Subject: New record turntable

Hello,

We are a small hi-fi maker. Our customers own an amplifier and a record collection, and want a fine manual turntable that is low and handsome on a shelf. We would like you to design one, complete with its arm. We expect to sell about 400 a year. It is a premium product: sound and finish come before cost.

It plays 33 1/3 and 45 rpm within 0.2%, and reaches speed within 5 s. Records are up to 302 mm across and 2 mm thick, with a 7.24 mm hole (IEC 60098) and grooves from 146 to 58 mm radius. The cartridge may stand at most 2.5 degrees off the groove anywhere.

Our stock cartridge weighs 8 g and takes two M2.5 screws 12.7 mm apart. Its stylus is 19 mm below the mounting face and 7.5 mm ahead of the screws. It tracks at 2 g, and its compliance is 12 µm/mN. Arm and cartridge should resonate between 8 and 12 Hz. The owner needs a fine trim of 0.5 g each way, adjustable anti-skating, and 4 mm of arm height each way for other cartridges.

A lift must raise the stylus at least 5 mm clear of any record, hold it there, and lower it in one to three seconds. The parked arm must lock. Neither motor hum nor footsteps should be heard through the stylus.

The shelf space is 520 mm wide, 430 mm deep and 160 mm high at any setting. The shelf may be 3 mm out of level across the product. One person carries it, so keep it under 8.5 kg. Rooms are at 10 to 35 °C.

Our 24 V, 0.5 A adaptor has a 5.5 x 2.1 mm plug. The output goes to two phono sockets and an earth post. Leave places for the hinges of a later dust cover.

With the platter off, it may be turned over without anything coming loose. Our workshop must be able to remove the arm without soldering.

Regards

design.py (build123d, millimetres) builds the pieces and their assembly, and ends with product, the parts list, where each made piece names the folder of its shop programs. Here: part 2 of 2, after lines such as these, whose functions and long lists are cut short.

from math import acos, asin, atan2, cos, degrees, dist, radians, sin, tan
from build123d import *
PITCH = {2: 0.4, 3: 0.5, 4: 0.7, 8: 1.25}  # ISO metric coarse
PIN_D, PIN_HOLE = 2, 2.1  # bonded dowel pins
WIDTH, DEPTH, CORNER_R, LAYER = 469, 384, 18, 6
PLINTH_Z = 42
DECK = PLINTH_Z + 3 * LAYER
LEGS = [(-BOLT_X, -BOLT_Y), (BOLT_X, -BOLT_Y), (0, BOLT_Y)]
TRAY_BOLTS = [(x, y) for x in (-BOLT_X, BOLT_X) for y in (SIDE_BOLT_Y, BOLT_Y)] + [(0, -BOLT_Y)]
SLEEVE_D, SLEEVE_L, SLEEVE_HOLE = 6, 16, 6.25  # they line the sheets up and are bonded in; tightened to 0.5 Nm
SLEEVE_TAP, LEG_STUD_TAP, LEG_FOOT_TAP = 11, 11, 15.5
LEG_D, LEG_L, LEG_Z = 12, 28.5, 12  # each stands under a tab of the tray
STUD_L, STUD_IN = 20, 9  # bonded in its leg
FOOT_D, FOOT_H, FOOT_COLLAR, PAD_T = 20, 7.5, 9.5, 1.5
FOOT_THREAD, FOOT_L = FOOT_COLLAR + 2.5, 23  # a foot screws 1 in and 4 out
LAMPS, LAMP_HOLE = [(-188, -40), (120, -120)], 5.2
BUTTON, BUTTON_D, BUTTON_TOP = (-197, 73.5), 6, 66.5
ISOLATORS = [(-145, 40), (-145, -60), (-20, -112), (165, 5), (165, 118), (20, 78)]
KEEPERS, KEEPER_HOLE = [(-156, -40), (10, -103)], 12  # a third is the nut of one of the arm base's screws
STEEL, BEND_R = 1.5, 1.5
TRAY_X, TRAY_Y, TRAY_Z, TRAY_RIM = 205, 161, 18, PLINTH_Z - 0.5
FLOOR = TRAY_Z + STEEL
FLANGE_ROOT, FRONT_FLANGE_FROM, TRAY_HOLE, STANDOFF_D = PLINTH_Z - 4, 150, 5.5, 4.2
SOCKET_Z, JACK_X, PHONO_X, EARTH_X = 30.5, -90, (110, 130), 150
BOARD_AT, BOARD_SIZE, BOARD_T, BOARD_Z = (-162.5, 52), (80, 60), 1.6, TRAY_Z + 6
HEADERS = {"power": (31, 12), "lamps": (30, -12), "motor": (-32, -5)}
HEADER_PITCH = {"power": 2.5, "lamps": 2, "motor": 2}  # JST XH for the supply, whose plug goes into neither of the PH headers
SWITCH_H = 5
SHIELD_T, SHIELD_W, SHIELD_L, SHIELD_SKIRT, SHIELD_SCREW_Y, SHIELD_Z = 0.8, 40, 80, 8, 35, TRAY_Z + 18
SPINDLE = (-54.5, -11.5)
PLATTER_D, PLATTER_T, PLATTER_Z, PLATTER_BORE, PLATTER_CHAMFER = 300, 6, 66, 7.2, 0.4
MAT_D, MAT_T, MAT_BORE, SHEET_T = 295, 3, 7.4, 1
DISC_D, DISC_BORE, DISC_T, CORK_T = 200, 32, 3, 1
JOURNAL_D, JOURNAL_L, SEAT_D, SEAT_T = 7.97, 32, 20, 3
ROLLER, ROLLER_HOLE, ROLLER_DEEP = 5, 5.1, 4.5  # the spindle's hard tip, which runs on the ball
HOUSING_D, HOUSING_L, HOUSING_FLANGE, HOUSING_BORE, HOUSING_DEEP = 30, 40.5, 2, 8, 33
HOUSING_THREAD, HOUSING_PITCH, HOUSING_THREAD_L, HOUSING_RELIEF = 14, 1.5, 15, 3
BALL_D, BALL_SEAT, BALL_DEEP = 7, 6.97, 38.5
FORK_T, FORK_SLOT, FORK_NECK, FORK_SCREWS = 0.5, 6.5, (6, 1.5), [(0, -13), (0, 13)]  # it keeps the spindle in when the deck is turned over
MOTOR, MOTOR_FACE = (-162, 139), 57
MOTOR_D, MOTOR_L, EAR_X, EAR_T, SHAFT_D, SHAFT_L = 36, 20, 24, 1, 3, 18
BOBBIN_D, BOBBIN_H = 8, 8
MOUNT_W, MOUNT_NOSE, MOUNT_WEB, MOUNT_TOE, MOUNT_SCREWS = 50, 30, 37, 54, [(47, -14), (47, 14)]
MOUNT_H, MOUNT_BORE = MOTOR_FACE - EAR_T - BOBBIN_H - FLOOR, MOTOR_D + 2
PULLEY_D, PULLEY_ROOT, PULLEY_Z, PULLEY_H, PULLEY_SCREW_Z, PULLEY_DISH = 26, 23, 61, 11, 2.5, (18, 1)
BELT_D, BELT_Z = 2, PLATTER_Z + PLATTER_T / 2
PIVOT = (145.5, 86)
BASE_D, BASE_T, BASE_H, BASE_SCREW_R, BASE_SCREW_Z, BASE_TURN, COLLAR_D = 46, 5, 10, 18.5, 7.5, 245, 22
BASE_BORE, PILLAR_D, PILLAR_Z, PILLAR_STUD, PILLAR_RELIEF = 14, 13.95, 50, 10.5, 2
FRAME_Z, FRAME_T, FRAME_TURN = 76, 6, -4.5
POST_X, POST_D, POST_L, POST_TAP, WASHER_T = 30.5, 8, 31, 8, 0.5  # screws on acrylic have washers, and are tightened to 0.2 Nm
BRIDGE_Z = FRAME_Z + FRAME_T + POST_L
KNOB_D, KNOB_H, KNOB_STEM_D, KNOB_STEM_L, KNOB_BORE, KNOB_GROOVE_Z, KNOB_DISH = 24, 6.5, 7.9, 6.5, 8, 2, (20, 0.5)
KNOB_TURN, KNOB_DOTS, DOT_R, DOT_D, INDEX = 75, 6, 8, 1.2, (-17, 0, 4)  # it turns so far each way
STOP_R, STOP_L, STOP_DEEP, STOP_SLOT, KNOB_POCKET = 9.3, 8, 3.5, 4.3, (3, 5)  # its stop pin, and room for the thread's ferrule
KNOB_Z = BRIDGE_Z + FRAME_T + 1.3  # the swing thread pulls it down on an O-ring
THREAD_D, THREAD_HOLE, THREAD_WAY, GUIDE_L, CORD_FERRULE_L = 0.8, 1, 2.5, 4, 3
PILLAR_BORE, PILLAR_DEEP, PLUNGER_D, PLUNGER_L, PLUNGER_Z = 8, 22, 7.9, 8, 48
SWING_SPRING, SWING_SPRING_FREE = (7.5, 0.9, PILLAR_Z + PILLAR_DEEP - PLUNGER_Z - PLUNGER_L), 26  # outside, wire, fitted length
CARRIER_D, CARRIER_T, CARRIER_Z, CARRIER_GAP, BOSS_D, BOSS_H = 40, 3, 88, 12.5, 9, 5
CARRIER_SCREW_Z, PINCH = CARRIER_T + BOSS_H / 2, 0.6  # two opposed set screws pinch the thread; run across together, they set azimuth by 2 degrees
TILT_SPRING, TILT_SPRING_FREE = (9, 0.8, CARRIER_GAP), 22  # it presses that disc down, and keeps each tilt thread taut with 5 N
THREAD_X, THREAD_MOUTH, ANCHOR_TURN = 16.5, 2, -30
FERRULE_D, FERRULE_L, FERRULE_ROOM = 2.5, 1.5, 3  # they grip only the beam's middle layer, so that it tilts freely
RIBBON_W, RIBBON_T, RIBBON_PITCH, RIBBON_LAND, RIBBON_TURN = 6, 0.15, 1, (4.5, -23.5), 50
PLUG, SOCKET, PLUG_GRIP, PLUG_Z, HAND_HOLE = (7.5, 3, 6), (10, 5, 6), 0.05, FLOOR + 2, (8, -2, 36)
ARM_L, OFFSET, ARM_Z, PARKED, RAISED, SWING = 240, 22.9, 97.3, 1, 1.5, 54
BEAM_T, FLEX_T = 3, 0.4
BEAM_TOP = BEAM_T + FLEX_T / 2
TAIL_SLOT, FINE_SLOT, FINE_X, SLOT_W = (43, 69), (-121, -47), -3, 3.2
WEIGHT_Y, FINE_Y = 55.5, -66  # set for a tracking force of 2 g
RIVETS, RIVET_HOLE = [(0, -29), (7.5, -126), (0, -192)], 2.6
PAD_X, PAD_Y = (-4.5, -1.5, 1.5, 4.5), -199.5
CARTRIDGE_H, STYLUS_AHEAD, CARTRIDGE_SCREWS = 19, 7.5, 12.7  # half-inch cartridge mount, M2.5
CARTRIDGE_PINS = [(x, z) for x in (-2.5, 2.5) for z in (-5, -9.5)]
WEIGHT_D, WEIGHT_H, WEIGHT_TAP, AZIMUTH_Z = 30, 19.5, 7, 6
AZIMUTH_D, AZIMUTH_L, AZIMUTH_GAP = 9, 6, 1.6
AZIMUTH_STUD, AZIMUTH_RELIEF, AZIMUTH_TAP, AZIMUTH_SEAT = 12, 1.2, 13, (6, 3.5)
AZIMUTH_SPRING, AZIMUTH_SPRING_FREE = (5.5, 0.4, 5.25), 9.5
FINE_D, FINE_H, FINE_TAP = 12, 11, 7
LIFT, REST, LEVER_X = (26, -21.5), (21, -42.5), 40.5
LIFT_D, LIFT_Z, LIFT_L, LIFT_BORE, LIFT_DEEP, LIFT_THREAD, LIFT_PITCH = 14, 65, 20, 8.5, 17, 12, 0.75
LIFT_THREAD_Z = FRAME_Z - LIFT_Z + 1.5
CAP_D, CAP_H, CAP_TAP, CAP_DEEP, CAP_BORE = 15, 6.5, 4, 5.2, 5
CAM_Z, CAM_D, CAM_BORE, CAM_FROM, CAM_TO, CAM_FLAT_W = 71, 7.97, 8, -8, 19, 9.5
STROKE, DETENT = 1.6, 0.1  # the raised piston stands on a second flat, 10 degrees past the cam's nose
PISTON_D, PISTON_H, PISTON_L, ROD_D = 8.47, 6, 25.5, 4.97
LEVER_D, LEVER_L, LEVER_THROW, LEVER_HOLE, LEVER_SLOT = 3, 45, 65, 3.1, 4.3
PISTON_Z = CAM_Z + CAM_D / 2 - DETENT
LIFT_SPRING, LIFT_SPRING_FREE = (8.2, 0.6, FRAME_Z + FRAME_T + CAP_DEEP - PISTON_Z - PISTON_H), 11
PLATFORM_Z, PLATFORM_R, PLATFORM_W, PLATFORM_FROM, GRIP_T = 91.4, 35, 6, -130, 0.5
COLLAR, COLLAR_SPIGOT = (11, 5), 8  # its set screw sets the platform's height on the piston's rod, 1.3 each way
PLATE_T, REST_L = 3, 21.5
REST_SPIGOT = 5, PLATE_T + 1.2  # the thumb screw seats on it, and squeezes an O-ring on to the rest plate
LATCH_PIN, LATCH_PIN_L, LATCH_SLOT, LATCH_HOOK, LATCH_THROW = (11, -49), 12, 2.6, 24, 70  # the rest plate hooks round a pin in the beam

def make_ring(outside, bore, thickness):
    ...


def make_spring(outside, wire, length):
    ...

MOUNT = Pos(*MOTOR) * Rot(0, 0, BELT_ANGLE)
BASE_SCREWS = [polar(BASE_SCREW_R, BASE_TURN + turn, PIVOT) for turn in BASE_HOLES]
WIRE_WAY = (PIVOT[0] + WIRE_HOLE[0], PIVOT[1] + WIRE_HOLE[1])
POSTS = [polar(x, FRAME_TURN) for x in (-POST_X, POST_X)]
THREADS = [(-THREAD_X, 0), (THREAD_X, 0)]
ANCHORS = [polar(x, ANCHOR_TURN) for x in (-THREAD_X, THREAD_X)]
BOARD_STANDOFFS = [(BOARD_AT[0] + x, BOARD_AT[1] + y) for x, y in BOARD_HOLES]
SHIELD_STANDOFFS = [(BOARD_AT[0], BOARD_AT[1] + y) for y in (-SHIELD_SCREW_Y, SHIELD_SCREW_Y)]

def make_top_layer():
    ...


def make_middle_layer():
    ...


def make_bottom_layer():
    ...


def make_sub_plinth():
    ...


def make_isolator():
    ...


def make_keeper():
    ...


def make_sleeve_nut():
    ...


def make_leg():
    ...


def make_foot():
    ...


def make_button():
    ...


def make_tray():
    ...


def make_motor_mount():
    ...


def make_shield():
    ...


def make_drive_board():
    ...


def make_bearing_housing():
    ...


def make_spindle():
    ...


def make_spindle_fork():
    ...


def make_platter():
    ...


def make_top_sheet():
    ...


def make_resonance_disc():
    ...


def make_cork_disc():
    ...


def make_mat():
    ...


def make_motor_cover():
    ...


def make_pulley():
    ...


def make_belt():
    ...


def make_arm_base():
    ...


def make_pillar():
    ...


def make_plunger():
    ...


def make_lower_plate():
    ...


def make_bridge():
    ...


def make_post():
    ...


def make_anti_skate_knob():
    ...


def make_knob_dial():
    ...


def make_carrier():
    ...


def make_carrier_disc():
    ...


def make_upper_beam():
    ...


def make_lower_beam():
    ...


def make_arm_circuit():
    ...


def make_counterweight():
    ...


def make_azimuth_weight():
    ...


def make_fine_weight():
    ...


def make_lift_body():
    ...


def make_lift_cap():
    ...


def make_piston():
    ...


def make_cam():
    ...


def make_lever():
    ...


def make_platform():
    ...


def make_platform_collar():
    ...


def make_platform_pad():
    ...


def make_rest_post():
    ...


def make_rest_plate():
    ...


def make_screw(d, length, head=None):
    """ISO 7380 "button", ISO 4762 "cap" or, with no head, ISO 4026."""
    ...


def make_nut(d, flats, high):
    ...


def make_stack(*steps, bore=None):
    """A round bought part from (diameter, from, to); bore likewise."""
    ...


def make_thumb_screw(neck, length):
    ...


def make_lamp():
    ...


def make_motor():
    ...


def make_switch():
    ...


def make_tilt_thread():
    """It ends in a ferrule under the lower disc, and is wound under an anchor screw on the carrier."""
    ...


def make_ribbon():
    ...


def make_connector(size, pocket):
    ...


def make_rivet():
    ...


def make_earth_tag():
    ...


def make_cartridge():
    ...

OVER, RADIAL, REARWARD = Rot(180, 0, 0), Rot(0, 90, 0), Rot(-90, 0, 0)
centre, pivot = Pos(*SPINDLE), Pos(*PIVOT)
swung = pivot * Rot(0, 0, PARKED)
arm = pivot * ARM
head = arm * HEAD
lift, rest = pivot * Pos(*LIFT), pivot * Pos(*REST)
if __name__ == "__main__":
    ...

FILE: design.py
    base = pivot * Pos(0, 0, DECK) * Rot(0, 0, BASE_TURN)
    knob = pivot * Pos(0, 0, KNOB_Z) * Rot(0, 0, FRAME_TURN)
    carrier = swung * Pos(0, 0, CARRIER_Z + CARRIER_T + CARRIER_GAP)
    pinchers = [carrier * Rot(0, 0, turn) * Pos(PINCH / 2, 0, CARRIER_SCREW_Z) for turn in (0, 180)]
    cord_ends = KNOB_Z + KNOB_H - KNOB_POCKET[1], PLUNGER_Z - CORD_FERRULE_L
    collar = lift * Pos(0, 0, PLATFORM_Z + PLATE_T) * Rot(0, 0, -40)
    signal = Pos(*WIRE_WAY) * Rot(0, 0, RIBBON_TURN)
    weight = arm * Pos(0, WEIGHT_Y, FLEX_T / 2 - WEIGHT_H)
    sides = [weight * Rot(0, 0, turn) * Pos(WEIGHT_D / 2 + AZIMUTH_GAP, 0, AZIMUTH_Z) * RADIAL for turn in (0, 180)]
    pulley = Pos(*MOTOR, PULLEY_Z) * Rot(0, 0, -105)
    ears = [MOUNT * Pos(x, 0) for x in (-EAR_X, EAR_X)]
    toes = [MOUNT * Pos(*at) for at in MOUNT_SCREWS]
    wall = lambda x, inside=0: Pos(x, TRAY_Y - inside, SOCKET_Z) * REARWARD
    earth_tag = Pos(*BASE_SCREWS[0], DECK - LAYER - WASHER_T) * Rot(0, 0, -120)
    frame_top = FRAME_Z + FRAME_T
    latch_z = frame_top + REST_L
    sleeve_nut, leg, foot, isolator, post = make_sleeve_nut(), make_leg(), make_foot(), make_isolator(), make_post()
    azimuth_weight, tilt_thread, lamp, keeper = make_azimuth_weight(), make_tilt_thread(), make_lamp(), make_keeper()
    washer, ferrule = make_ring(7, 3.2, WASHER_T), make_ring(FERRULE_D, THREAD_D, FERRULE_L)
    m3x6, m3x8, m3x12 = [make_screw(3, length, "button") for length in (6, 8, 12)]
    lock_nut, set_screw = make_nut(3, 5.5, 4), Pos(4, 0) * RADIAL * make_screw(3, 4)
    assembly = Compound(children=[
        Pos(0, 0, TRAY_Z) * make_tray(),  # Tray-1
        Pos(0, 0, PLINTH_Z) * make_bottom_layer(),  # Bottom layer-1
        Pos(0, 0, PLINTH_Z + LAYER) * make_middle_layer(),  # Middle layer-1
        Pos(0, 0, DECK - LAYER) * make_top_layer(),  # Top layer-1
        *[Pos(*at, DECK) * sleeve_nut for at in LEGS + TRAY_BOLTS],  # Sleeve nut
        *[Pos(*at, PLINTH_Z - STEEL - 0.8) * make_ring(9, 4.3, 0.8) for at in TRAY_BOLTS],  # Tray washer
        *[Pos(*at, PLINTH_Z - STEEL - 0.8) * OVER * make_screw(4, 12, "button") for at in TRAY_BOLTS],  # Tray screw
        *[Pos(*at, LEG_Z + LEG_L - STUD_IN + STUD_L) * make_stack((4, -STUD_L, 0)) for at in LEGS],  # Leg stud
        *[Pos(*at, LEG_Z) * leg for at in LEGS],  # Leg
        *[Pos(*at, PAD_T) * foot for at in LEGS],  # Foot
        *[Pos(*at) * make_stack((FOOT_D - 1, 0, PAD_T)) for at in LEGS],  # Felt pad
        *[Pos(*at, PLINTH_Z - 1) * lamp for at in LAMPS],  # Plinth LED
        Pos(*MOTOR, DECK) * make_motor_cover(),  # Motor cover-1
        *[Pos(*at, TRAY_Z) * make_ring(STANDOFF_D, 3, BOARD_Z - TRAY_Z) for at in BOARD_STANDOFFS],  # Board standoff
        *[Pos(*at, TRAY_Z) * make_ring(STANDOFF_D, 3, SHIELD_Z - TRAY_Z) for at in SHIELD_STANDOFFS],  # Shield standoff
        Pos(*BOARD_AT, BOARD_Z) * make_drive_board(),  # Drive board-1
        *[Pos(*at, BOARD_Z + BOARD_T) * m3x6 for at in BOARD_STANDOFFS],  # Board screw
        Pos(*BOARD_AT, SHIELD_Z) * make_shield(),  # Shield-1

        *[Pos(*at, SHIELD_Z + SHIELD_T) * m3x6 for at in SHIELD_STANDOFFS],  # Shield screw
        Pos(*BUTTON, BOARD_Z + BOARD_T) * make_switch(),  # Speed switch-1
        Pos(*BUTTON, BOARD_Z + BOARD_T) * make_stack((3.5, 2.5, SWITCH_H)),  # Switch plunger-1
        Pos(*BUTTON, PLINTH_Z) * make_button(),  # Button-1
        wall(JACK_X) * make_stack((6.5, -13, -8), (8, -8, 0), (10, 0, 2), bore=(5.6, -7, 2)),  # Power socket-1
        wall(JACK_X, STEEL + 4) * make_nut(8, 13, 4),  # Power socket nut-1
        *[wall(x, -1) * make_stack((2, -13, -8), (6, -8, 0), (11, 0, 2), (8.3, 2, 10), bore=(3.2, 0, 10)) for x in PHONO_X],  # Phono socket
        *[wall(x) * make_stack((8, -1.3, 0), (11, 0, 1), bore=(6.1, -1.3, 1)) for x in PHONO_X],  # Phono bush
        *[wall(x, STEEL + 1.6) * make_ring(12, 6.4, 1.6) for x in PHONO_X],  # Phono washer
        *[wall(x, STEEL + 1.6 + 3.2) * make_nut(6, 10, 3.2) for x in PHONO_X],  # Phono nut
        wall(EARTH_X) * make_stack((4, -8, 0), (8, 0, 3), (4, 3, 5), (10, 5, 11)),  # Earth post-1
        wall(EARTH_X, STEEL + 3.2) * make_nut(4, 7, 3.2),  # Earth nut-1
        MOUNT * Pos(0, 0, FLOOR) * make_motor_mount(),  # Motor mount-1
        *[at * Pos(0, 0, TRAY_Z) * OVER * m3x8 for at in toes],  # Mount screw
        *[at * Pos(0, 0, FLOOR + STEEL) * lock_nut for at in toes],  # Mount nut
        *[at * Pos(0, 0, FLOOR + MOUNT_H) * make_stack((3, -6, 0), (BOBBIN_D, 0, BOBBIN_H), bore=(3, BOBBIN_H - 4, BOBBIN_H)) for at in ears],  # Motor bobbin
        *[at * Pos(0, 0, FLOOR + MOUNT_H - STEEL) * OVER * lock_nut for at in ears],  # Bobbin nut
        MOUNT * Pos(0, 0, MOTOR_FACE) * make_motor(),  # Motor-1
        MOUNT * Pos(0, 0, MOTOR_FACE) * make_stack((SHAFT_D, -MOTOR_L, SHAFT_L)),  # Motor shaft-1
        *[at * Pos(0, 0, MOTOR_FACE) * make_screw(3, 4, "button") for at in ears],  # Motor screw, thread lock
        pulley * make_pulley(),  # Pulley-1
        pulley * Pos(SHAFT_D / 2, 0, PULLEY_SCREW_Z) * set_screw,  # Pulley set screw, thread lock-1
        MOUNT * Pos(0, 0, BELT_Z) * make_belt(),  # Belt-1
        *[Pos(*at, PLINTH_Z + LAYER) * isolator for at in ISOLATORS],  # Isolator

        Pos(0, 0, DECK - LAYER) * make_sub_plinth(),  # Sub-plinth-1
        *[Pos(*at, DECK - LAYER) * keeper for at in (*KEEPERS, BASE_SCREWS[1])],  # Keeper
        *[Pos(*at, DECK) * washer for at in KEEPERS],  # Keeper washer
        *[Pos(*at, DECK + WASHER_T) * m3x12 for at in KEEPERS],  # Keeper screw
        centre * Pos(0, 0, DECK + HOUSING_FLANGE) * make_bearing_housing(),  # Bearing housing-1
        centre * Pos(0, 0, DECK - LAYER - 7) * make_nut(HOUSING_THREAD, 21, 7),  # Bearing nut-1
        centre * Pos(0, 0, DECK + HOUSING_FLANGE - BALL_DEEP + BALL_D / 2) * Sphere(BALL_D / 2),  # Thrust ball-1
        centre * Pos(0, 0, PLATTER_Z) * make_spindle(),  # Spindle-1
        centre * Pos(0, 0, PLATTER_Z - SEAT_T - JOURNAL_L + ROLLER_DEEP) * make_stack((ROLLER, -ROLLER, 0)),  # Spindle tip-1
        centre * Pos(0, 0, DECK + HOUSING_FLANGE) * make_spindle_fork(),  # Spindle fork-1
        *[centre * Pos(*at, DECK + HOUSING_FLANGE + FORK_T) * make_screw(2, 4, "cap") for at in FORK_SCREWS],  # Fork screw
        centre * Pos(0, 0, PLATTER_Z) * make_platter(),  # Platter-1
        centre * Pos(0, 0, PLATTER_Z - DISC_T) * make_resonance_disc(),  # Resonance disc-1
        centre * Pos(0, 0, PLATTER_Z - DISC_T - CORK_T) * make_cork_disc(),  # Cork disc-1
        centre * Pos(0, 0, PLATTER_Z + PLATTER_T) * make_top_sheet(),  # Top sheet-1
        centre * Pos(0, 0, PLATTER_Z + PLATTER_T + SHEET_T) * Rot(0, 0, 1) * make_mat(),  # Mat-1
        signal * Pos(0, 0, FLOOR) * make_connector(SOCKET, (PLUG[0], PLUG[1] - PLUG_GRIP, FLOOR + SOCKET[2] - PLUG_Z)),  # Signal socket-1
        signal * Pos(0, 0, PLUG_Z) * make_connector(PLUG, (RIBBON_W, RIBBON_T, 3)),  # Signal plug-1
        pivot * make_ribbon(),  # Signal ribbon-1
        base * make_arm_base(),  # Arm base-1
        *[Pos(*at, DECK + BASE_T) * make_screw(3, 16, "cap") for at in BASE_SCREWS],  # Base screw
        Pos(*BASE_SCREWS[2], DECK - LAYER - WASHER_T) * washer,  # Base washer-1
        earth_tag * make_earth_tag(),  # Earth tag-1
        *[Pos(*at, DECK - LAYER - WASHER_T) * OVER * lock_nut for at in BASE_SCREWS[::2]],  # Base nut
        base * Pos(PILLAR_D / 2, 0, BASE_SCREW_Z) * set_screw,  # Height set screw-1
        pivot * Pos(0, 0, FRAME_Z) * make_pillar(),  # Pillar-1
        pivot * Pos(0, 0, PLUNGER_Z) * make_plunger(),  # Plunger-1
        pivot * Pos(0, 0, PLUNGER_Z + PLUNGER_L) * make_spring(*SWING_SPRING),  # Swing spring-1
        pivot * Pos(0, 0, FRAME_Z) * make_lower_plate(),  # Lower plate-1
        pivot * Pos(0, 0, frame_top) * make_nut(8, 13, 4),  # Pillar nut-1
        *[pivot * Pos(*at, frame_top) * post for at in POSTS],  # Post
        *[pivot * Pos(*at, FRAME_Z - WASHER_T) * washer for at in (*POSTS, REST)],  # Post washer
        *[pivot * Pos(*at, FRAME_Z - WASHER_T) * OVER * m3x12 for at in (*POSTS, REST)],  # Post screw
        pivot * Pos(0, 0, BRIDGE_Z) * Rot(0, 0, FRAME_TURN) * make_bridge(),  # Bridge-1
        *[pivot * Pos(*at, BRIDGE_Z + FRAME_T) * washer for at in POSTS],  # Bridge washer
        *[pivot * Pos(*at, BRIDGE_Z + FRAME_T + WASHER_T) * m3x12 for at in POSTS],  # Bridge screw
        pivot * Pos(0, 0, (BRIDGE_Z + FRAME_T + KNOB_Z) / 2) * Torus(4.75, 0.75),  # Friction ring-1
        knob * make_anti_skate_knob(),  # Anti-skate knob-1
        knob * Pos(0, 0, KNOB_H - KNOB_DISH[1]) * make_knob_dial(),  # Knob dial-1
        knob * Pos(0, STOP_R, STOP_DEEP - STOP_L) * make_stack((PIN_D, 0, STOP_L)),  # Stop pin-1
        pivot * make_stack((THREAD_D, cord_ends[1], cord_ends[0] + CORD_FERRULE_L)),  # Swing thread-1
        *[pivot * Pos(0, 0, z) * make_ring(FERRULE_D, THREAD_D, CORD_FERRULE_L) for z in cord_ends],  # Swing ferrule
        carrier * make_carrier(),  # Carrier-1
        *[at * set_screw for at in pinchers],  # Carrier set screw
        swung * Pos(0, 0, CARRIER_Z) * make_carrier_disc(),  # Carrier disc-1
        swung * Pos(0, 0, CARRIER_Z + CARRIER_T) * make_spring(*TILT_SPRING),  # Tilt spring-1
        *[swung * Rot(0, 0, turn) * Pos(THREAD_X, 0, CARRIER_Z) * tilt_thread for turn in (180, 0)],  # Tilt thread
        *[carrier * Pos(*at, CARRIER_T + THREAD_D) * make_screw(2, 4, "cap") for at in ANCHORS],  # Anchor screw
        *[swung * Pos(*at, CARRIER_Z - FERRULE_L) * ferrule for at in THREADS],  # End ferrule
        *[arm * Pos(*at, z) * ferrule for at in THREADS for z in (-FLEX_T / 2 - FERRULE_L, FLEX_T / 2)],  # Ferrule
        arm * Pos(0, 0, -BEAM_TOP) * make_lower_beam(),  # Lower beam-1
        arm * Pos(0, 0, -FLEX_T / 2) * make_arm_circuit(),  # Arm circuit-1
        arm * Pos(0, 0, FLEX_T / 2) * make_upper_beam(),  # Upper beam-1
        *[arm * Pos(*at, BEAM_TOP) * make_rivet() for at in RIVETS],  # Beam rivet
        arm * Pos(*LATCH_PIN, -BEAM_TOP) * make_stack((PIN_D, 0, LATCH_PIN_L)),  # Latch pin-1
        head * Pos(0, 0, FLEX_T / 2) * make_cartridge(),  # Cartridge-1
        *[head * Pos(x * CARTRIDGE_SCREWS / 2, 0, BEAM_TOP) * make_ring(6, 2.7, 0.5) for x in (-1, 1)],  # Cartridge washer
        *[head * Pos(x * CARTRIDGE_SCREWS / 2, 0, BEAM_TOP + 0.5) * make_screw(2.5, 8, "cap") for x in (-1, 1)],  # Cartridge screw
        weight * make_counterweight(),  # Counterweight-1
        arm * Pos(0, WEIGHT_Y, BEAM_TOP) * make_thumb_screw(6, 8),  # Weight thumb screw-1
        *[at * OVER * make_spring(*AZIMUTH_SPRING) for at in sides],  # Azimuth spring
        *[at * azimuth_weight for at in sides],  # Azimuth weight
        arm * Pos(FINE_X, FINE_Y, -BEAM_TOP - FINE_H) * make_fine_weight(),  # Fine weight-1
        arm * Pos(FINE_X, FINE_Y, BEAM_TOP) * m3x12,  # Fine weight screw-1
        lift * Pos(0, 0, LIFT_Z) * make_lift_body(),  # Lift body-1
        lift * Pos(0, 0, frame_top) * make_lift_cap(),  # Lift cap-1
        lift * Pos(0, 0, PISTON_Z) * make_piston(),  # Piston-1
        lift * Pos(0, 0, PISTON_Z + PISTON_H) * make_spring(*LIFT_SPRING),  # Lift spring-1
        lift * Pos(0, 0, CAM_Z) * RADIAL * Rot(0, 0, 90 - LEVER_THROW) * make_cam(),  # Cam-1
        pivot * Pos(LEVER_X, LIFT[1], CAM_Z - CAM_D / 2) * make_lever(),  # Lift lever-1
        pivot * Pos(0, 0, PLATFORM_Z) * make_platform(),  # Platform-1
        pivot * Pos(0, 0, PLATFORM_Z + PLATE_T) * make_platform_pad(),  # Platform pad-1
        collar * make_platform_collar(),  # Platform collar-1
        collar * Pos(ROD_D / 2, 0, COLLAR[1] / 2) * set_screw,  # Platform set screw-1
        rest * Pos(0, 0, frame_top) * make_rest_post(),  # Rest post-1
        rest * Pos(0, 0, latch_z) * make_rest_plate(),  # Rest plate-1
        rest * Pos(0, 0, latch_z + (PLATE_T + REST_SPIGOT[1]) / 2) * Torus(3.25, 0.75),  # Latch ring-1
        rest * Pos(0, 0, latch_z + REST_SPIGOT[1]) * make_thumb_screw(0.5, 6),  # Rest thumb screw-1
    ])

    def made(name, material, finish, **more):
        return {name: {"folder": name.lower().replace(" ", "_").replace("-", "_"), "material": material, "finish": finish, **more}}

    def bought(what, *names, **more):
        return {name: {"bought": what, **more} for name in names}

    def thread(male, d, pitch, low, high, x=0):
        return {"male": male, "d": d, "pitch": pitch, "from": [x, 0, low], "to": [x, 0, high]}

    def each(name, count, first=1):
        return [f"{name}-{i}" for i in range(first, count + 1)]

    def point(place, *at):
        return list((place * Pos(*at)).position)

    def way(place, *to):
        return list((place * Pos(*to)).position - place.position)

    def put(copies, side=None, travel=40, **more):
        return {"put": [copies] if isinstance(copies, str) else copies, **({"from": side, "travel": travel} if side else {}), **more}

    def lead(colour, *through, d=1.2):
        return {"d": d, "finish": f"{colour} plastic", "through": list(through)}

    def fixed(at, heading):
        return ["frame", list(at), heading]

    def header(name, pin):
        x, y = HEADERS[name]
        return fixed((BOARD_AT[0] + x, BOARD_AT[1] + y + HEADER_PITCH[name] * pin, BOARD_Z + BOARD_T), UP)

    def lamp_leg(i, side, heading):
        return fixed((LAMPS[i][0] + side * 1.25, LAMPS[i][1], PLINTH_Z - 5), heading)

    UP, DOWN, BACK, FRONT, RIGHT, LEFT = [0, 0, 1], [0, 0, -1], [0, 1, 0], [0, -1, 0], [1, 0, 0], [-1, 0, 0]
    ALU, STAINLESS = "aluminium 6061-T6", "stainless steel 303"
    BRIGHT, BLACK, GLOSS = "stainless steel", "black anodised", "#0b0b0c plastic"
    MOTOR_UNIT = "synchronous motor 12 V 50 Hz 2 W, two-phase, 24 poles, 36 mm"
    SWITCH_UNIT = "tactile switch 6 x 6 x 5, 12 V 50 mA"
    arm_up, arm_right, arm_back = way(arm, 0, 0, 1), way(arm, 1, 0, 0), way(arm, 0, 1, 0)
    arm_down = way(arm, 0, 0, -1)
    unlatched = {"latch": LATCH_THROW}
    product = {
        "name": "Belt-drive record turntable",
        "yearly": 400,
        "pieces": {
            **made("Tray", "steel DC01", "black paint"),
            **made("Bottom layer", "acrylic", GLOSS), **made("Middle layer", "acrylic", "clear"), **made("Top layer", "acrylic", GLOSS),
            **made("Sub-plinth", "acrylic", GLOSS), **made("Motor cover", "acrylic", GLOSS),
            **made("Sleeve nut", STAINLESS, BRIGHT, threads=[thread(False, 4, 0.7, -SLEEVE_L, SLEEVE_TAP - SLEEVE_L)]),
            **made("Leg", ALU, BLACK, threads=[thread(False, 8, 1.25, 0, LEG_FOOT_TAP), thread(False, 4, 0.7, LEG_L, LEG_L - LEG_STUD_TAP)]),
            **made("Foot", ALU, BLACK, threads=[thread(True, 8, 1.25, FOOT_THREAD, FOOT_L)]),
            **made("Drive board", "FR4", "green"), **made("Shield", "stainless steel 304", BRIGHT),
            **made("Button", "acrylic", "clear"), **made("Motor mount", "steel DC01", "zinc steel"),
            **made("Pulley", ALU, "aluminium"), **made("Isolator", "silicone", "grey rubber"), **made("Keeper", ALU, "aluminium"),
            **made("Bearing housing", "brass C360", "brass"), **made("Spindle", STAINLESS, BRIGHT),
            **made("Spindle fork", "stainless steel 304", BRIGHT),
            **made("Platter", ALU, "aluminium"), **made("Resonance disc", ALU, "aluminium"),
            **made("Cork disc", "cork", "cork"), **made("Top sheet", "PET", "dark grey plastic"), **made("Mat", "cork", "#2a2320 felt"),
            **made("Arm base", ALU, BLACK), **made("Pillar", ALU, BLACK), **made("Post", ALU, BLACK), **made("Rest post", ALU, BLACK),
            **made("Lower plate", "acrylic", "clear"), **made("Bridge", "acrylic", "clear"),
            **made("Platform", "acrylic", "clear"), **made("Rest plate", "acrylic", "clear"), **made("Platform pad", "rubber EPDM", "black rubber"),
            **made("Anti-skate knob", ALU, BLACK), **made("Carrier", ALU, BLACK), **made("Carrier disc", ALU, BLACK),
            **made("Knob dial", "PET", "dark grey plastic"), **made("Plunger", "brass C360", "brass"), **made("Platform collar", ALU, BLACK),
            **made("Swing spring", "stainless steel 304", BRIGHT), **made("Tilt spring", "stainless steel 304", BRIGHT),
            **made("Lower beam", "acrylic", "#262626 plastic"), **made("Upper beam", "acrylic", "#262626 plastic"),
            **made("Arm circuit", "FR4", "white"),

            **made("Counterweight", STAINLESS, BRIGHT, threads=[thread(False, 3, 0.5, WEIGHT_H, WEIGHT_H - WEIGHT_TAP)] + [
                {"male": False, "d": 4, "pitch": 0.7, "from": [x * (WEIGHT_D / 2 - AZIMUTH_SEAT[1]), 0, AZIMUTH_Z],
                 "to": [x * (WEIGHT_D / 2 - AZIMUTH_TAP), 0, AZIMUTH_Z]} for x in (-1, 1)]),
            **made("Azimuth weight", STAINLESS, BRIGHT, threads=[thread(True, 4, 0.7, -AZIMUTH_RELIEF, -AZIMUTH_STUD)]),
            **made("Azimuth spring", "spring steel", "blackened steel"), **made("Fine weight", STAINLESS, BRIGHT),
            **made("Lift body", ALU, BLACK, threads=[thread(True, LIFT_THREAD, LIFT_PITCH, LIFT_THREAD_Z, LIFT_L)]),
            **made("Lift cap", ALU, BLACK, threads=[thread(False, LIFT_THREAD, LIFT_PITCH, 0, CAP_TAP)]),
            **made("Piston", "brass C360", "brass"), **made("Lift spring", "stainless steel 304", BRIGHT),
            **made("Cam", STAINLESS, BRIGHT), **made("Lift lever", "stainless spring steel 301", BRIGHT),
            **bought("ISO7089 M4", "Tray washer"), **bought("ISO7380 M4x12", "Tray screw"), **bought("ROD M4x20", "Leg stud"),
            **bought("STANDOFF M3x6", "Board standoff"), **bought("STANDOFF M3x18", "Shield standoff"),
            **bought("ISO7380 M3x6", "Board screw", "Shield screw"), **bought("ISO7380 M3x8", "Mount screw"),
            **bought("ISO7380 M3x4", "Motor screw, thread lock"), **bought("ISO7380 M3x12", "Post screw", "Bridge screw", "Keeper screw", "Fine weight screw", finish=BRIGHT),
            **bought("ISO7089 M3", "Base washer", "Keeper washer", "Post washer", "Bridge washer", finish=BRIGHT), **bought("ORING 5x1.5", "Latch ring"),
            **bought("ISO2338 2x12", "Latch pin"), **bought("ISO2338 2x8", "Stop pin"),
            **bought("blind rivet 2.4 x 10, ISO 15977", "Beam rivet", material="aluminium", finish=BLACK, grams=0.2, set=True),
            **bought("solder tag M3", "Earth tag", material="brass", finish="tin"),
            **bought("ISO4762 M3x16", "Base screw", finish=BRIGHT), **bought("ISO4762 M2x4", "Anchor screw", "Fork screw", finish=BRIGHT),
            **bought("ISO4762 M2.5x8", "Cartridge screw", finish=BRIGHT), **bought("ISO7089 M2.5", "Cartridge washer"),
            **bought("ISO4026 M3x4", "Height set screw", "Carrier set screw", "Pulley set screw, thread lock", "Platform set screw"),
            **bought("ISO10511 M3", "Mount nut", "Bobbin nut", "Base nut"), **bought("ISO4032 M4", "Earth nut"),
            **bought("ISO4035 M8x1", "Power socket nut", "Pillar nut"), **bought("ISO4035 M6x0.75", "Phono nut"),
            **bought("ISO4035 M14x1.5", "Bearing nut"), **bought("ORING 8x1.5", "Friction ring"),
            **bought("hardened roller 5 x 5, DIN 5402", "Spindle tip", material="bearing steel 100Cr6", finish=BRIGHT),
            **bought("BALL 7", "Thrust ball"),
            **bought("insulating shoulder washer M6, for an 8 hole", "Phono bush", material="PA6", finish="white plastic"), **bought("NYLON M6", "Phono washer"),
            **bought("LED 5", "Plinth LED", finish="clear"), **bought("JACK 5.5x2.1", "Power socket"),
            **bought("RCA phono panel socket M6x0.75", "Phono socket", material="brass", finish="gold", grams=6, threads=[thread(True, 6, 0.75, 0, -8)]),
            **bought("earth binding post M4", "Earth post", material="brass", finish="chrome", grams=6, threads=[thread(True, 4, 0.7, 0, -8)]),
            **bought("polyimide flat flexible cable, 5 ways at 1 pitch", "Signal ribbon", material="polyimide", finish="#d9832a plastic", flexible=True, grams=0.2),
            **bought("crimp plug for a flat cable, 5 ways, gold contacts", "Signal plug", material="PA6", finish="white plastic", grams=0.3),
            **bought("wired push-fit socket, 5 ways, gold contacts", "Signal socket", material="PA6", finish="white plastic", grams=0.3),
            **bought("self-adhesive felt pad 19 x 1.5", "Felt pad", material="felt", finish="#2a2020 felt"),
            **bought(SWITCH_UNIT, "Speed switch", "Switch plunger", material="PA6", finish="black plastic", grams=0.2),
            **bought(MOTOR_UNIT, "Motor", material="steel", finish="zinc steel", grams=85),
            **bought(MOTOR_UNIT, "Motor shaft", material="steel", finish="stainless steel"),
            **bought("vibration bobbin 8 x 8, M3 male and female", "Motor bobbin", material="silicone", finish="grey rubber", grams=1.5,
                     threads=[thread(True, 3, 0.5, 0, -6), thread(False, 3, 0.5, BOBBIN_H, BOBBIN_H - 4)]),
            **bought("round silicone belt 2 x 940", "Belt", material="silicone", finish="#e6e6e0 plastic"),
            **bought("twisted multifilament nylon cord 0.8", "Swing thread", material="PA6", finish="white plastic", flexible=True),
            **bought("aramid thread 0.8", "Tilt thread", material="aramid cord", finish="#d8c060 plastic", flexible=True, grams=0.02),
            **bought("brass crimp ferrule 2.5 x 1.5", "Ferrule", "End ferrule", material="brass", finish="brass"),
            **bought("brass crimp ferrule 2.5 x 3", "Swing ferrule", material="brass", finish="brass"),
            **bought("thumb screw M3x8, high plastic head", "Weight thumb screw", material="steel", finish="black plastic", grams=1.6, threads=[thread(True, 3, 0.5, 0, -8)]),
            **bought("thumb screw M3x6, low plastic head", "Rest thumb screw", material="steel", finish="black plastic", grams=1.2, threads=[thread(True, 3, 0.5, 0, -6)]),

            **bought("moving-magnet phono cartridge 4.5 mV, 2 g, 12 um/mN, half-inch mount", "Cartridge", material="aluminium", finish="#d9690f paint", grams=8,
                     threads=[thread(False, 2.5, 0.45, 0, -6, x * CARTRIDGE_SCREWS / 2) for x in (-1, 1)]),
        },
        "bodies": {
            "frame": ["Tray-1"],
            **{f"foot {i}": [f"Foot-{i}", f"Felt pad-{i}"] for i in (1, 2, 3)},
            "rotor": ["Motor shaft-1", "Pulley-1", "Pulley set screw, thread lock-1"],
            "platter": ["Spindle-1", "Spindle tip-1", "Platter-1", "Resonance disc-1", "Cork disc-1", "Top sheet-1", "Mat-1"],
            "button": ["Button-1", "Switch plunger-1"],  # the button can also lift off the plunger, up to its shoulder
            "pivot frame": ["Pillar-1", "Pillar nut-1", "Plunger-1", "Swing spring-1", "Swing thread-1", *each("Swing ferrule", 2), "Lower plate-1", *each("Post", 2),
                            *each("Post washer", 3), *each("Post screw", 3), "Bridge-1", *each("Bridge washer", 2), *each("Bridge screw", 2), "Friction ring-1",
                            "Lift body-1", "Lift cap-1", "Lift spring-1", "Rest post-1", "Latch ring-1", "Rest thumb screw-1"],
            "latch": ["Rest plate-1"],
            "knob": ["Anti-skate knob-1", "Knob dial-1", "Stop pin-1"],  # by friction it also turns the thread's upper ferrule
            "carrier": ["Carrier-1", "Carrier disc-1", "Tilt spring-1", *each("Carrier set screw", 2), *each("Tilt thread", 2), *each("Anchor screw", 2),
                        *each("End ferrule", 2)],
            "arm": ["Lower beam-1", "Arm circuit-1", "Upper beam-1", "Latch pin-1", "Cartridge-1", *each("Beam rivet", 3), *each("Ferrule", 4),
                    *each("Cartridge washer", 2), *each("Cartridge screw", 2)],
            "counterweight": ["Counterweight-1", "Weight thumb screw-1", *each("Azimuth spring", 2)],
            **{f"side weight {i}": [f"Azimuth weight-{i}"] for i in (1, 2)},
            "fine weight": ["Fine weight-1", "Fine weight screw-1"],
            "lever": ["Cam-1", "Lift lever-1"],
            "piston": ["Piston-1", "Platform-1", "Platform pad-1", "Platform collar-1", "Platform set screw-1"],
        },
        "joins": [
            *[[c, "Tray-1", "press"] for c in each("Board standoff", 4) + each("Shield standoff", 2)],
            ["Bottom layer-1", "Middle layer-1", "glue"], ["Top layer-1", "Middle layer-1", "glue"],
            *[[c, layer, "glue"] for c in each("Sleeve nut", 8) for layer in ("Top layer-1", "Bottom layer-1")],
            *[[f"{a}-{i}", f"{b}-{i}", "glue"] for a, b in (("Felt pad", "Foot"), ("Leg stud", "Leg")) for i in (1, 2, 3)],
            *[[c, "Bottom layer-1", "glue"] for c in each("Plinth LED", 2)],
            *[[c, plate, "press"] for c in each("Isolator", 6) for plate in ("Bottom layer-1", "Sub-plinth-1")],
            ["Motor cover-1", "Top layer-1", "glue"], ["Speed switch-1", "Drive board-1", "solder"],
            ["Button-1", "Switch plunger-1", "rests"], ["Thrust ball-1", "Bearing housing-1", "press"],
            ["Platter-1", "Spindle-1", "rests"], ["Mat-1", "Top sheet-1", "rests"], ["Top sheet-1", "Platter-1", "glue"],
            ["Resonance disc-1", "Platter-1", "glue"], ["Cork disc-1", "Resonance disc-1", "glue"],
            *[[c, plate, "glue"] for c in ("Arm circuit-1", "Latch pin-1") for plate in ("Lower beam-1", "Upper beam-1")],
            ["Knob dial-1", "Anti-skate knob-1", "glue"], ["Stop pin-1", "Anti-skate knob-1", "glue"], ["Platform collar-1", "Platform-1", "glue"],
            ["Signal socket-1", "Tray-1", "glue"], ["Signal plug-1", "Signal socket-1", "press"],
            ["Signal ribbon-1", "Signal plug-1", "crimp"], ["Signal ribbon-1", "Arm circuit-1", "solder"],
            *[[c, plate, "stake"] for c in each("Beam rivet", 3) for plate in ("Lower beam-1", "Upper beam-1")],  # set by pulling a mandrel
            ["Spindle tip-1", "Spindle-1", "glue"], ["Lift lever-1", "Cam-1", "glue"], ["Platform pad-1", "Platform-1", "glue"],
            *[[f"Tilt thread-{i}", f"Anchor screw-{i}", "tie"] for i in (1, 2)],  # wound on, then clamped by the head
            *[[f"End ferrule-{i}", f"Tilt thread-{i}", "crimp"] for i in (1, 2)], *[[c, "Swing thread-1", "crimp"] for c in each("Swing ferrule", 2)],
            *[[f"Ferrule-{i}", f"Tilt thread-{(i + 1) // 2}", "crimp"] for i in (1, 2, 3, 4)],
            *[[c, "Arm circuit-1", "glue"] for c in each("Ferrule", 4)],  # takes up the threads' play in their holes
        ],
        "joints": [
            *[{"name": f"foot {i}", "type": "screw", "on": "frame", "moves": f"foot {i}", "at": [*at, PAD_T], "axis": DOWN, "pitch": PITCH[8],
               "range": [360 * (PAD_T + z - LEG_Z) / PITCH[8] for z in (FOOT_COLLAR, FOOT_L)], "comes_out": True, "lifted": True}
              for i, at in enumerate(LEGS, 1)],
            {"name": "motor", "type": "hinge", "on": "frame", "moves": "rotor", "at": [*MOTOR, MOTOR_FACE], "axis": DOWN},
            {"name": "platter", "type": "hinge", "on": "frame", "moves": "platter", "at": [*SPINDLE, DECK], "axis": DOWN},  # the platter lifts off its spindle, which the fork holds
            {"name": "button", "type": "slide", "on": "frame", "moves": "button", "at": [*BUTTON, DECK], "axis": DOWN, "range": [0, 0.25]},
            {"name": "arm height", "type": "slide", "on": "frame", "moves": "pivot frame", "at": [*PIVOT, DECK], "axis": UP,
             "range": [DECK - LIFT_Z, DECK - PILLAR_Z], "comes_out": True, "holds_by": ["Height set screw-1", "Pillar-1"]},
            {"name": "anti-skate", "type": "hinge", "on": "pivot frame", "moves": "knob", "at": [*PIVOT, KNOB_Z], "axis": UP, "range": [-KNOB_TURN, KNOB_TURN],
             "flexes": "Swing thread-1", "holds_by": ["Friction ring-1", "Anti-skate knob-1"]},
            {"name": "latch", "type": "hinge", "on": "pivot frame", "moves": "latch", "at": point(rest, 0, 0, latch_z), "axis": DOWN,
             "range": [0, LATCH_THROW], "holds_by": ["Latch ring-1", "Rest plate-1"]},
            {"name": "swing", "type": "hinge", "on": "pivot frame", "moves": "carrier", "at": [*PIVOT, ARM_Z], "axis": DOWN, "range": [0, SWING],
             "after": unlatched, "flexes": "Swing thread-1", "holds_by": "hand"},  # raised, the platform's pad holds it; lowered, the groove leads it
            # Tilt over the platter, from the carrier to the bare mat, with a record at 1.6; parked, it is -1 to 2.7
            {"name": "tilt", "type": "hinge", "on": "carrier", "moves": "arm", "at": [*PIVOT, ARM_Z], "axis": arm_right, "range": [-6.7, 2.1],
             "after": {**unlatched, "swing": 30}, "flexes": "Tilt thread-1"},
            {"name": "counterweight", "type": "slide", "on": "arm", "moves": "counterweight", "at": point(arm, 0, WEIGHT_Y, 0), "axis": arm_back,
             "range": [y - WEIGHT_Y for y in TAIL_SLOT], "holds_by": ["Weight thumb screw-1", "Upper beam-1"]},
            *[{"name": f"side weight {i}", "type": "screw", "on": "counterweight", "moves": f"side weight {i}", "at": point(at), "axis": way(at, 0, 0, 1),
               "pitch": PITCH[4], "range": [360 * mm / PITCH[4] for mm in (-AZIMUTH_GAP, AZIMUTH_STUD - AZIMUTH_SPRING[2])], "comes_out": True,
               "holds_by": [f"Azimuth spring-{i}", f"Azimuth weight-{i}"]} for i, at in enumerate(sides, 1)],
            {"name": "fine weight", "type": "slide", "on": "arm", "moves": "fine weight", "at": point(arm, FINE_X, FINE_Y, 0), "axis": arm_back,
             "range": [y - FINE_Y for y in FINE_SLOT], "holds_by": ["Fine weight screw-1", "Upper beam-1"]},
            {"name": "lever", "type": "hinge", "on": "pivot frame", "moves": "lever", "at": point(lift, 0, 0, CAM_Z), "axis": RIGHT,
             "range": [0, LEVER_THROW], "holds_by": ["Piston-1", "Cam-1"]},
            {"name": "piston", "type": "slide", "on": "pivot frame", "moves": "piston", "at": point(lift, 0, 0, PISTON_Z), "axis": UP, "range": [-STROKE, 0]},
        ],
        "stops": [{"joint": "lever", "at": at, "between": ["Lift lever-1", "Lower plate-1"]} for at in (0, LEVER_THROW)]
        + [{"joint": "latch", "at": at, "between": ["Rest plate-1", "Latch pin-1"]} for at in (0, LATCH_THROW)]
        + [{"joint": "anti-skate", "at": at, "between": ["Stop pin-1", "Bridge-1"]} for at in (-KNOB_TURN, KNOB_TURN)]
        + [{"joint": "swing", "at": 0, "between": ["Upper beam-1", "Rest post-1"]}, {"joint": "swing", "at": SWING, "between": ["Upper beam-1", "Post-2"]},
           {"joint": "arm height", "at": DECK - LIFT_Z, "between": ["Lift body-1", "Sub-plinth-1"]}],
        "slings": [["Tilt thread-2", "carrier", "arm"], ["Signal ribbon-1", "frame", "arm"]],
        "couples": [{"follows": "platter", "drive": "motor", "between": ["Platter-1", "Pulley-1"], "belt": "Belt-1"}],
        "followers": [{"joint": "piston", "between": ["Piston-1", "Cam-1"], "toward": -1},
                      {"joint": "tilt", "between": ["Lower beam-1", "Platform pad-1"], "toward": 1}],
        "springs": [{"copy": "Lift spring-1", "from": ["piston", point(lift, 0, 0, PISTON_Z + PISTON_H)], "to": ["pivot frame", point(lift, 0, 0, frame_top + CAP_DEEP)]},
                    *[{"copy": f"Azimuth spring-{i}", "from": [f"side weight {i}", point(at)], "to": ["counterweight", point(at, 0, 0, -AZIMUTH_SPRING[2])]}
                      for i, at in enumerate(sides, 1)]],
        "cables": [  # all that runs between tray, plinth and arm ends in a plug or a screwed tag
            *[lead(colour, header("power", i), fixed((-124, 68 + 2 * i, 37), RIGHT), fixed((JACK_X - 2 + 4 * i, 110, 32), BACK),
                   fixed(point(wall(JACK_X), 4 * i - 2, 0, -13), BACK)) for i, colour in enumerate(("red", "black"))],
            *[lead(colour, header("motor", i), fixed((-191 + 1.5 * i, 60, 37), BACK), fixed((-186 + 1.5 * i, 105, 29), BACK),
                   fixed(point(MOUNT, 1.5 * i - 2, -12, MOTOR_FACE - MOTOR_L), UP)) for i, colour in enumerate(("red", "blue", "yellow", "grey"))],
            lead("red", header("lamps", 0), fixed((-133, 30, 37), FRONT), fixed((-175, -32, 29), LEFT), lamp_leg(0, 1, UP)),
            lead("white", lamp_leg(0, -1, DOWN), fixed((-178, -46, 28), RIGHT), fixed((105, -120, 28), RIGHT), lamp_leg(1, -1, UP)),
            lead("black", header("lamps", 1), fixed((-122, 42, 37), RIGHT), fixed((-100, -55, 28), RIGHT), fixed((121, -105, 28), FRONT), lamp_leg(1, 1, UP)),
            *[lead("#d9832a", ["arm", point(arm, x, PAD_Y, -FLEX_T / 2), arm_down], ["arm", point(arm, 15 + i / 2, -187 - 3 * i, 2 - i), arm_up],
                   ["arm", point(arm, 20, -194 - 3 * i, -4 - i), arm_down], ["arm", point(head, pin[0], 16, pin[1]), way(head, 0, -1, 0)], d=0.6)
              for i, (x, pin) in enumerate(zip(PAD_X, CARTRIDGE_PINS))],
            # A screened lead for each channel, with its braid on the phono socket's collar; the arm's screen and base go to the earth post
            *[lead("grey", fixed(point(signal, 3 * i - 3, SOCKET[1] / 2, FLOOR + 2), way(signal, 0, 1, 0)), fixed((x - 5, 90, FLOOR + 3), BACK),
                   fixed(point(wall(x, -1), 0, 0, -20), BACK), fixed(point(wall(x, -1), *tag), BACK), d=d)
              for i, x in enumerate(PHONO_X) for tag, d in (((0, 0, -13), 2.2), ((2.5, 0, -8), 0.6))],
            lead("green", fixed(point(signal, 3, SOCKET[1] / 2, FLOOR + 2), way(signal, 0, 1, 0)), fixed((131, 95, FLOOR + 2), BACK),
                 fixed(point(wall(EARTH_X), 0, 0, -8), BACK)),
            lead("green", fixed(point(earth_tag, -9), DOWN), fixed((168, 105, SOCKET_Z), BACK), fixed(point(wall(EARTH_X), 0, 0, -8), BACK)),
        ],
        "order": [  # the tilt threads hang straight until their ends are wound on the anchor screws
            {"group": "motor", "steps": [
                put("Motor mount-1"), put(each("Motor bobbin", 2), UP), put(each("Bobbin nut", 2), DOWN, 10),
                put(["Motor-1", "Motor shaft-1"], UP), put(each("Motor screw, thread lock", 2), UP)]},
            {"group": "board", "steps": [put("Drive board-1"), put(["Speed switch-1", "Switch plunger-1"], UP)]},
            {"group": "bearing", "steps": [put("Bearing housing-1"), put("Thrust ball-1", UP, 50)]},
            {"group": "sub-plinth", "steps": [
                put("Sub-plinth-1"), put("@bearing", UP, 50), put("Bearing nut-1", DOWN), put("Arm base-1", UP), put(each("Base screw", 3), UP),
                put(["Base washer-1", "Earth tag-1"], DOWN), put(each("Base nut", 2), DOWN), put(each("Isolator", 6), DOWN)]},
            {"group": "plinth", "steps": [
                put("Bottom layer-1"), put("Middle layer-1", UP), put("Button-1", UP), put("Top layer-1", UP), put(each("Sleeve nut", 8), UP),
                put(each("Plinth LED", 2), DOWN), put("@sub-plinth", UP, 60),
                put(each("Keeper washer", 2), UP), put(each("Keeper screw", 2), UP), put(each("Keeper", 3), DOWN)]},
            *[{"group": f"leg {i}", "steps": [put(f"Leg-{i}"), put(f"Leg stud-{i}", UP)]} for i in (1, 2, 3)],
            {"group": "knob", "steps": [put("Anti-skate knob-1"), put("Stop pin-1", DOWN)]},
            {"group": "swing thread", "steps": [put("Swing thread-1"), put("Swing ferrule-1", UP)]},
            {"group": "platform", "steps": [put("Platform-1"), put("Platform collar-1", UP), put("Platform pad-1", UP)]},
            {"group": "beam", "steps": [
                put("Arm circuit-1"), put("Signal ribbon-1", arm_down), put(each("Tilt thread", 2), in_place="threaded"),
                *[put(each("Ferrule", 2 * i, 2 * i - 1), along=f"Tilt thread-{i}") for i in (1, 2)],
                put("Lower beam-1", arm_down, 90), put("Upper beam-1", arm_up), put([*each("Beam rivet", 3), "Latch pin-1"], arm_up),
                put("Carrier-1", UP), put("Tilt spring-1", DOWN), put("Carrier disc-1", DOWN),
                *[put(f"End ferrule-{i}", along=f"Tilt thread-{i}") for i in (1, 2)], put(each("Anchor screw", 2), UP)]},
            {"group": "arm", "steps": [
                put("Pillar-1"), put("Lower plate-1", UP), put("Pillar nut-1", UP),
                put("Lift body-1", DOWN), put("Cam-1", RIGHT), put("Lift lever-1", UP),
                put("Piston-1", UP), put("Lift spring-1", UP), put("Lift cap-1", UP),
                put([*each("Post", 2), "Rest post-1"], UP), put(each("Post washer", 3), DOWN), put(each("Post screw", 3), DOWN),
                put("@platform", UP), put("Platform set screw-1", way(collar, 1, 0, 0), 8), put("@beam", UP, 90),
                put("Bridge-1", UP), put(each("Bridge washer", 2), UP), put(each("Bridge screw", 2), UP), put("Friction ring-1", UP), put("@knob", UP),
                put("@swing thread", UP, 90), put("Swing spring-1", DOWN), put("Plunger-1", DOWN), put("Swing ferrule-2", DOWN), put("Knob dial-1", UP),
                *[put(f"Carrier set screw-{i}", way(at, 1, 0, 0), 15) for i, at in enumerate(pinchers, 1)],
                put("Rest plate-1", UP), put("Latch ring-1", UP), put("Rest thumb screw-1", UP),
                put("Cartridge-1", arm_down), put(each("Cartridge washer", 2), arm_up), put(each("Cartridge screw", 2), arm_up),
                put("Fine weight-1", arm_down), put("Fine weight screw-1", arm_up),
                put("Counterweight-1", arm_down), put("Weight thumb screw-1", arm_up), put("Signal plug-1", DOWN),
                *[put(f"{name}-{i + 1}", way(at, 0, 0, 1), 15) for name in ("Azimuth spring", "Azimuth weight") for i, at in enumerate(sides)]]},
            {"group": "spindle", "steps": [put("Spindle-1"), put("Spindle tip-1", DOWN)]},
            {"group": "platter", "steps": [put("Platter-1"), put("Top sheet-1", UP), put("Resonance disc-1", DOWN), put("Cork disc-1", DOWN)]},
            put("Tray-1"), put(each("Board standoff", 4) + each("Shield standoff", 2), DOWN),
            put(each("Phono bush", 2), BACK), put(["Power socket-1", *each("Phono socket", 2), "Earth post-1"], BACK), put(each("Phono washer", 2), FRONT, 20),
            put(["Power socket nut-1", *each("Phono nut", 2), "Earth nut-1"], FRONT, 20),
            put("@motor", UP, 60), put(each("Mount screw", 2), DOWN), put(each("Mount nut", 2), UP),
            put("@board", UP), put(each("Board screw", 4), UP),
            put("Shield-1", UP), put(each("Shield screw", 2), UP), put("Signal socket-1", UP),
            put("@plinth", UP, 90), put(each("Tray washer", 5), DOWN), put(each("Tray screw", 5), DOWN),
            *[put(f"@leg {i}", DOWN) for i in (1, 2, 3)], put(each("Foot", 3), DOWN), put(each("Felt pad", 3), DOWN),
            put("Motor cover-1", UP), put("Pulley-1", UP), put("Pulley set screw, thread lock-1", way(pulley, 1, 0, 0), 20),
            put("@arm", UP, 90), put("Height set screw-1", way(base, 1, 0, 0), 20),
            put("@spindle", UP, 60), put("Spindle fork-1", RIGHT), put(each("Fork screw", 2), UP), put("@platter", UP, 80), put("Belt-1", in_place="wound"), put("Mat-1", UP, 60),
        ],
        "show": [
            {"move": {"button": 0.25, "latch": LATCH_THROW}, "seconds": 0.5}, {"move": {"button": 0}, "light": True, "seconds": 0.2},
            {"move": {"motor": 2900, "swing": 30}, "seconds": 1.2, "steady": True},
            {"move": {"motor": 5300, "lever": LEVER_THROW}, "seconds": 1, "steady": True},
            {"move": {"motor": 10150, "swing": 51}, "seconds": 2, "steady": True},
            {"move": {"motor": 11600, "lever": 0}, "seconds": 0.6, "steady": True},
            {"move": {"motor": 13050, "swing": 0}, "seconds": 0.6, "steady": True},
            {"move": {"motor": 14000, "latch": 0}, "seconds": 0.4, "steady": True},
        ],
        "spec": {"size": [WIDTH, DEPTH, None], "volts": 24, "watts": 5,
                 "work": [{"drive": "lever", "by": "finger", "out": "piston", "travel": STROKE, "newtons": 2}]},
    }
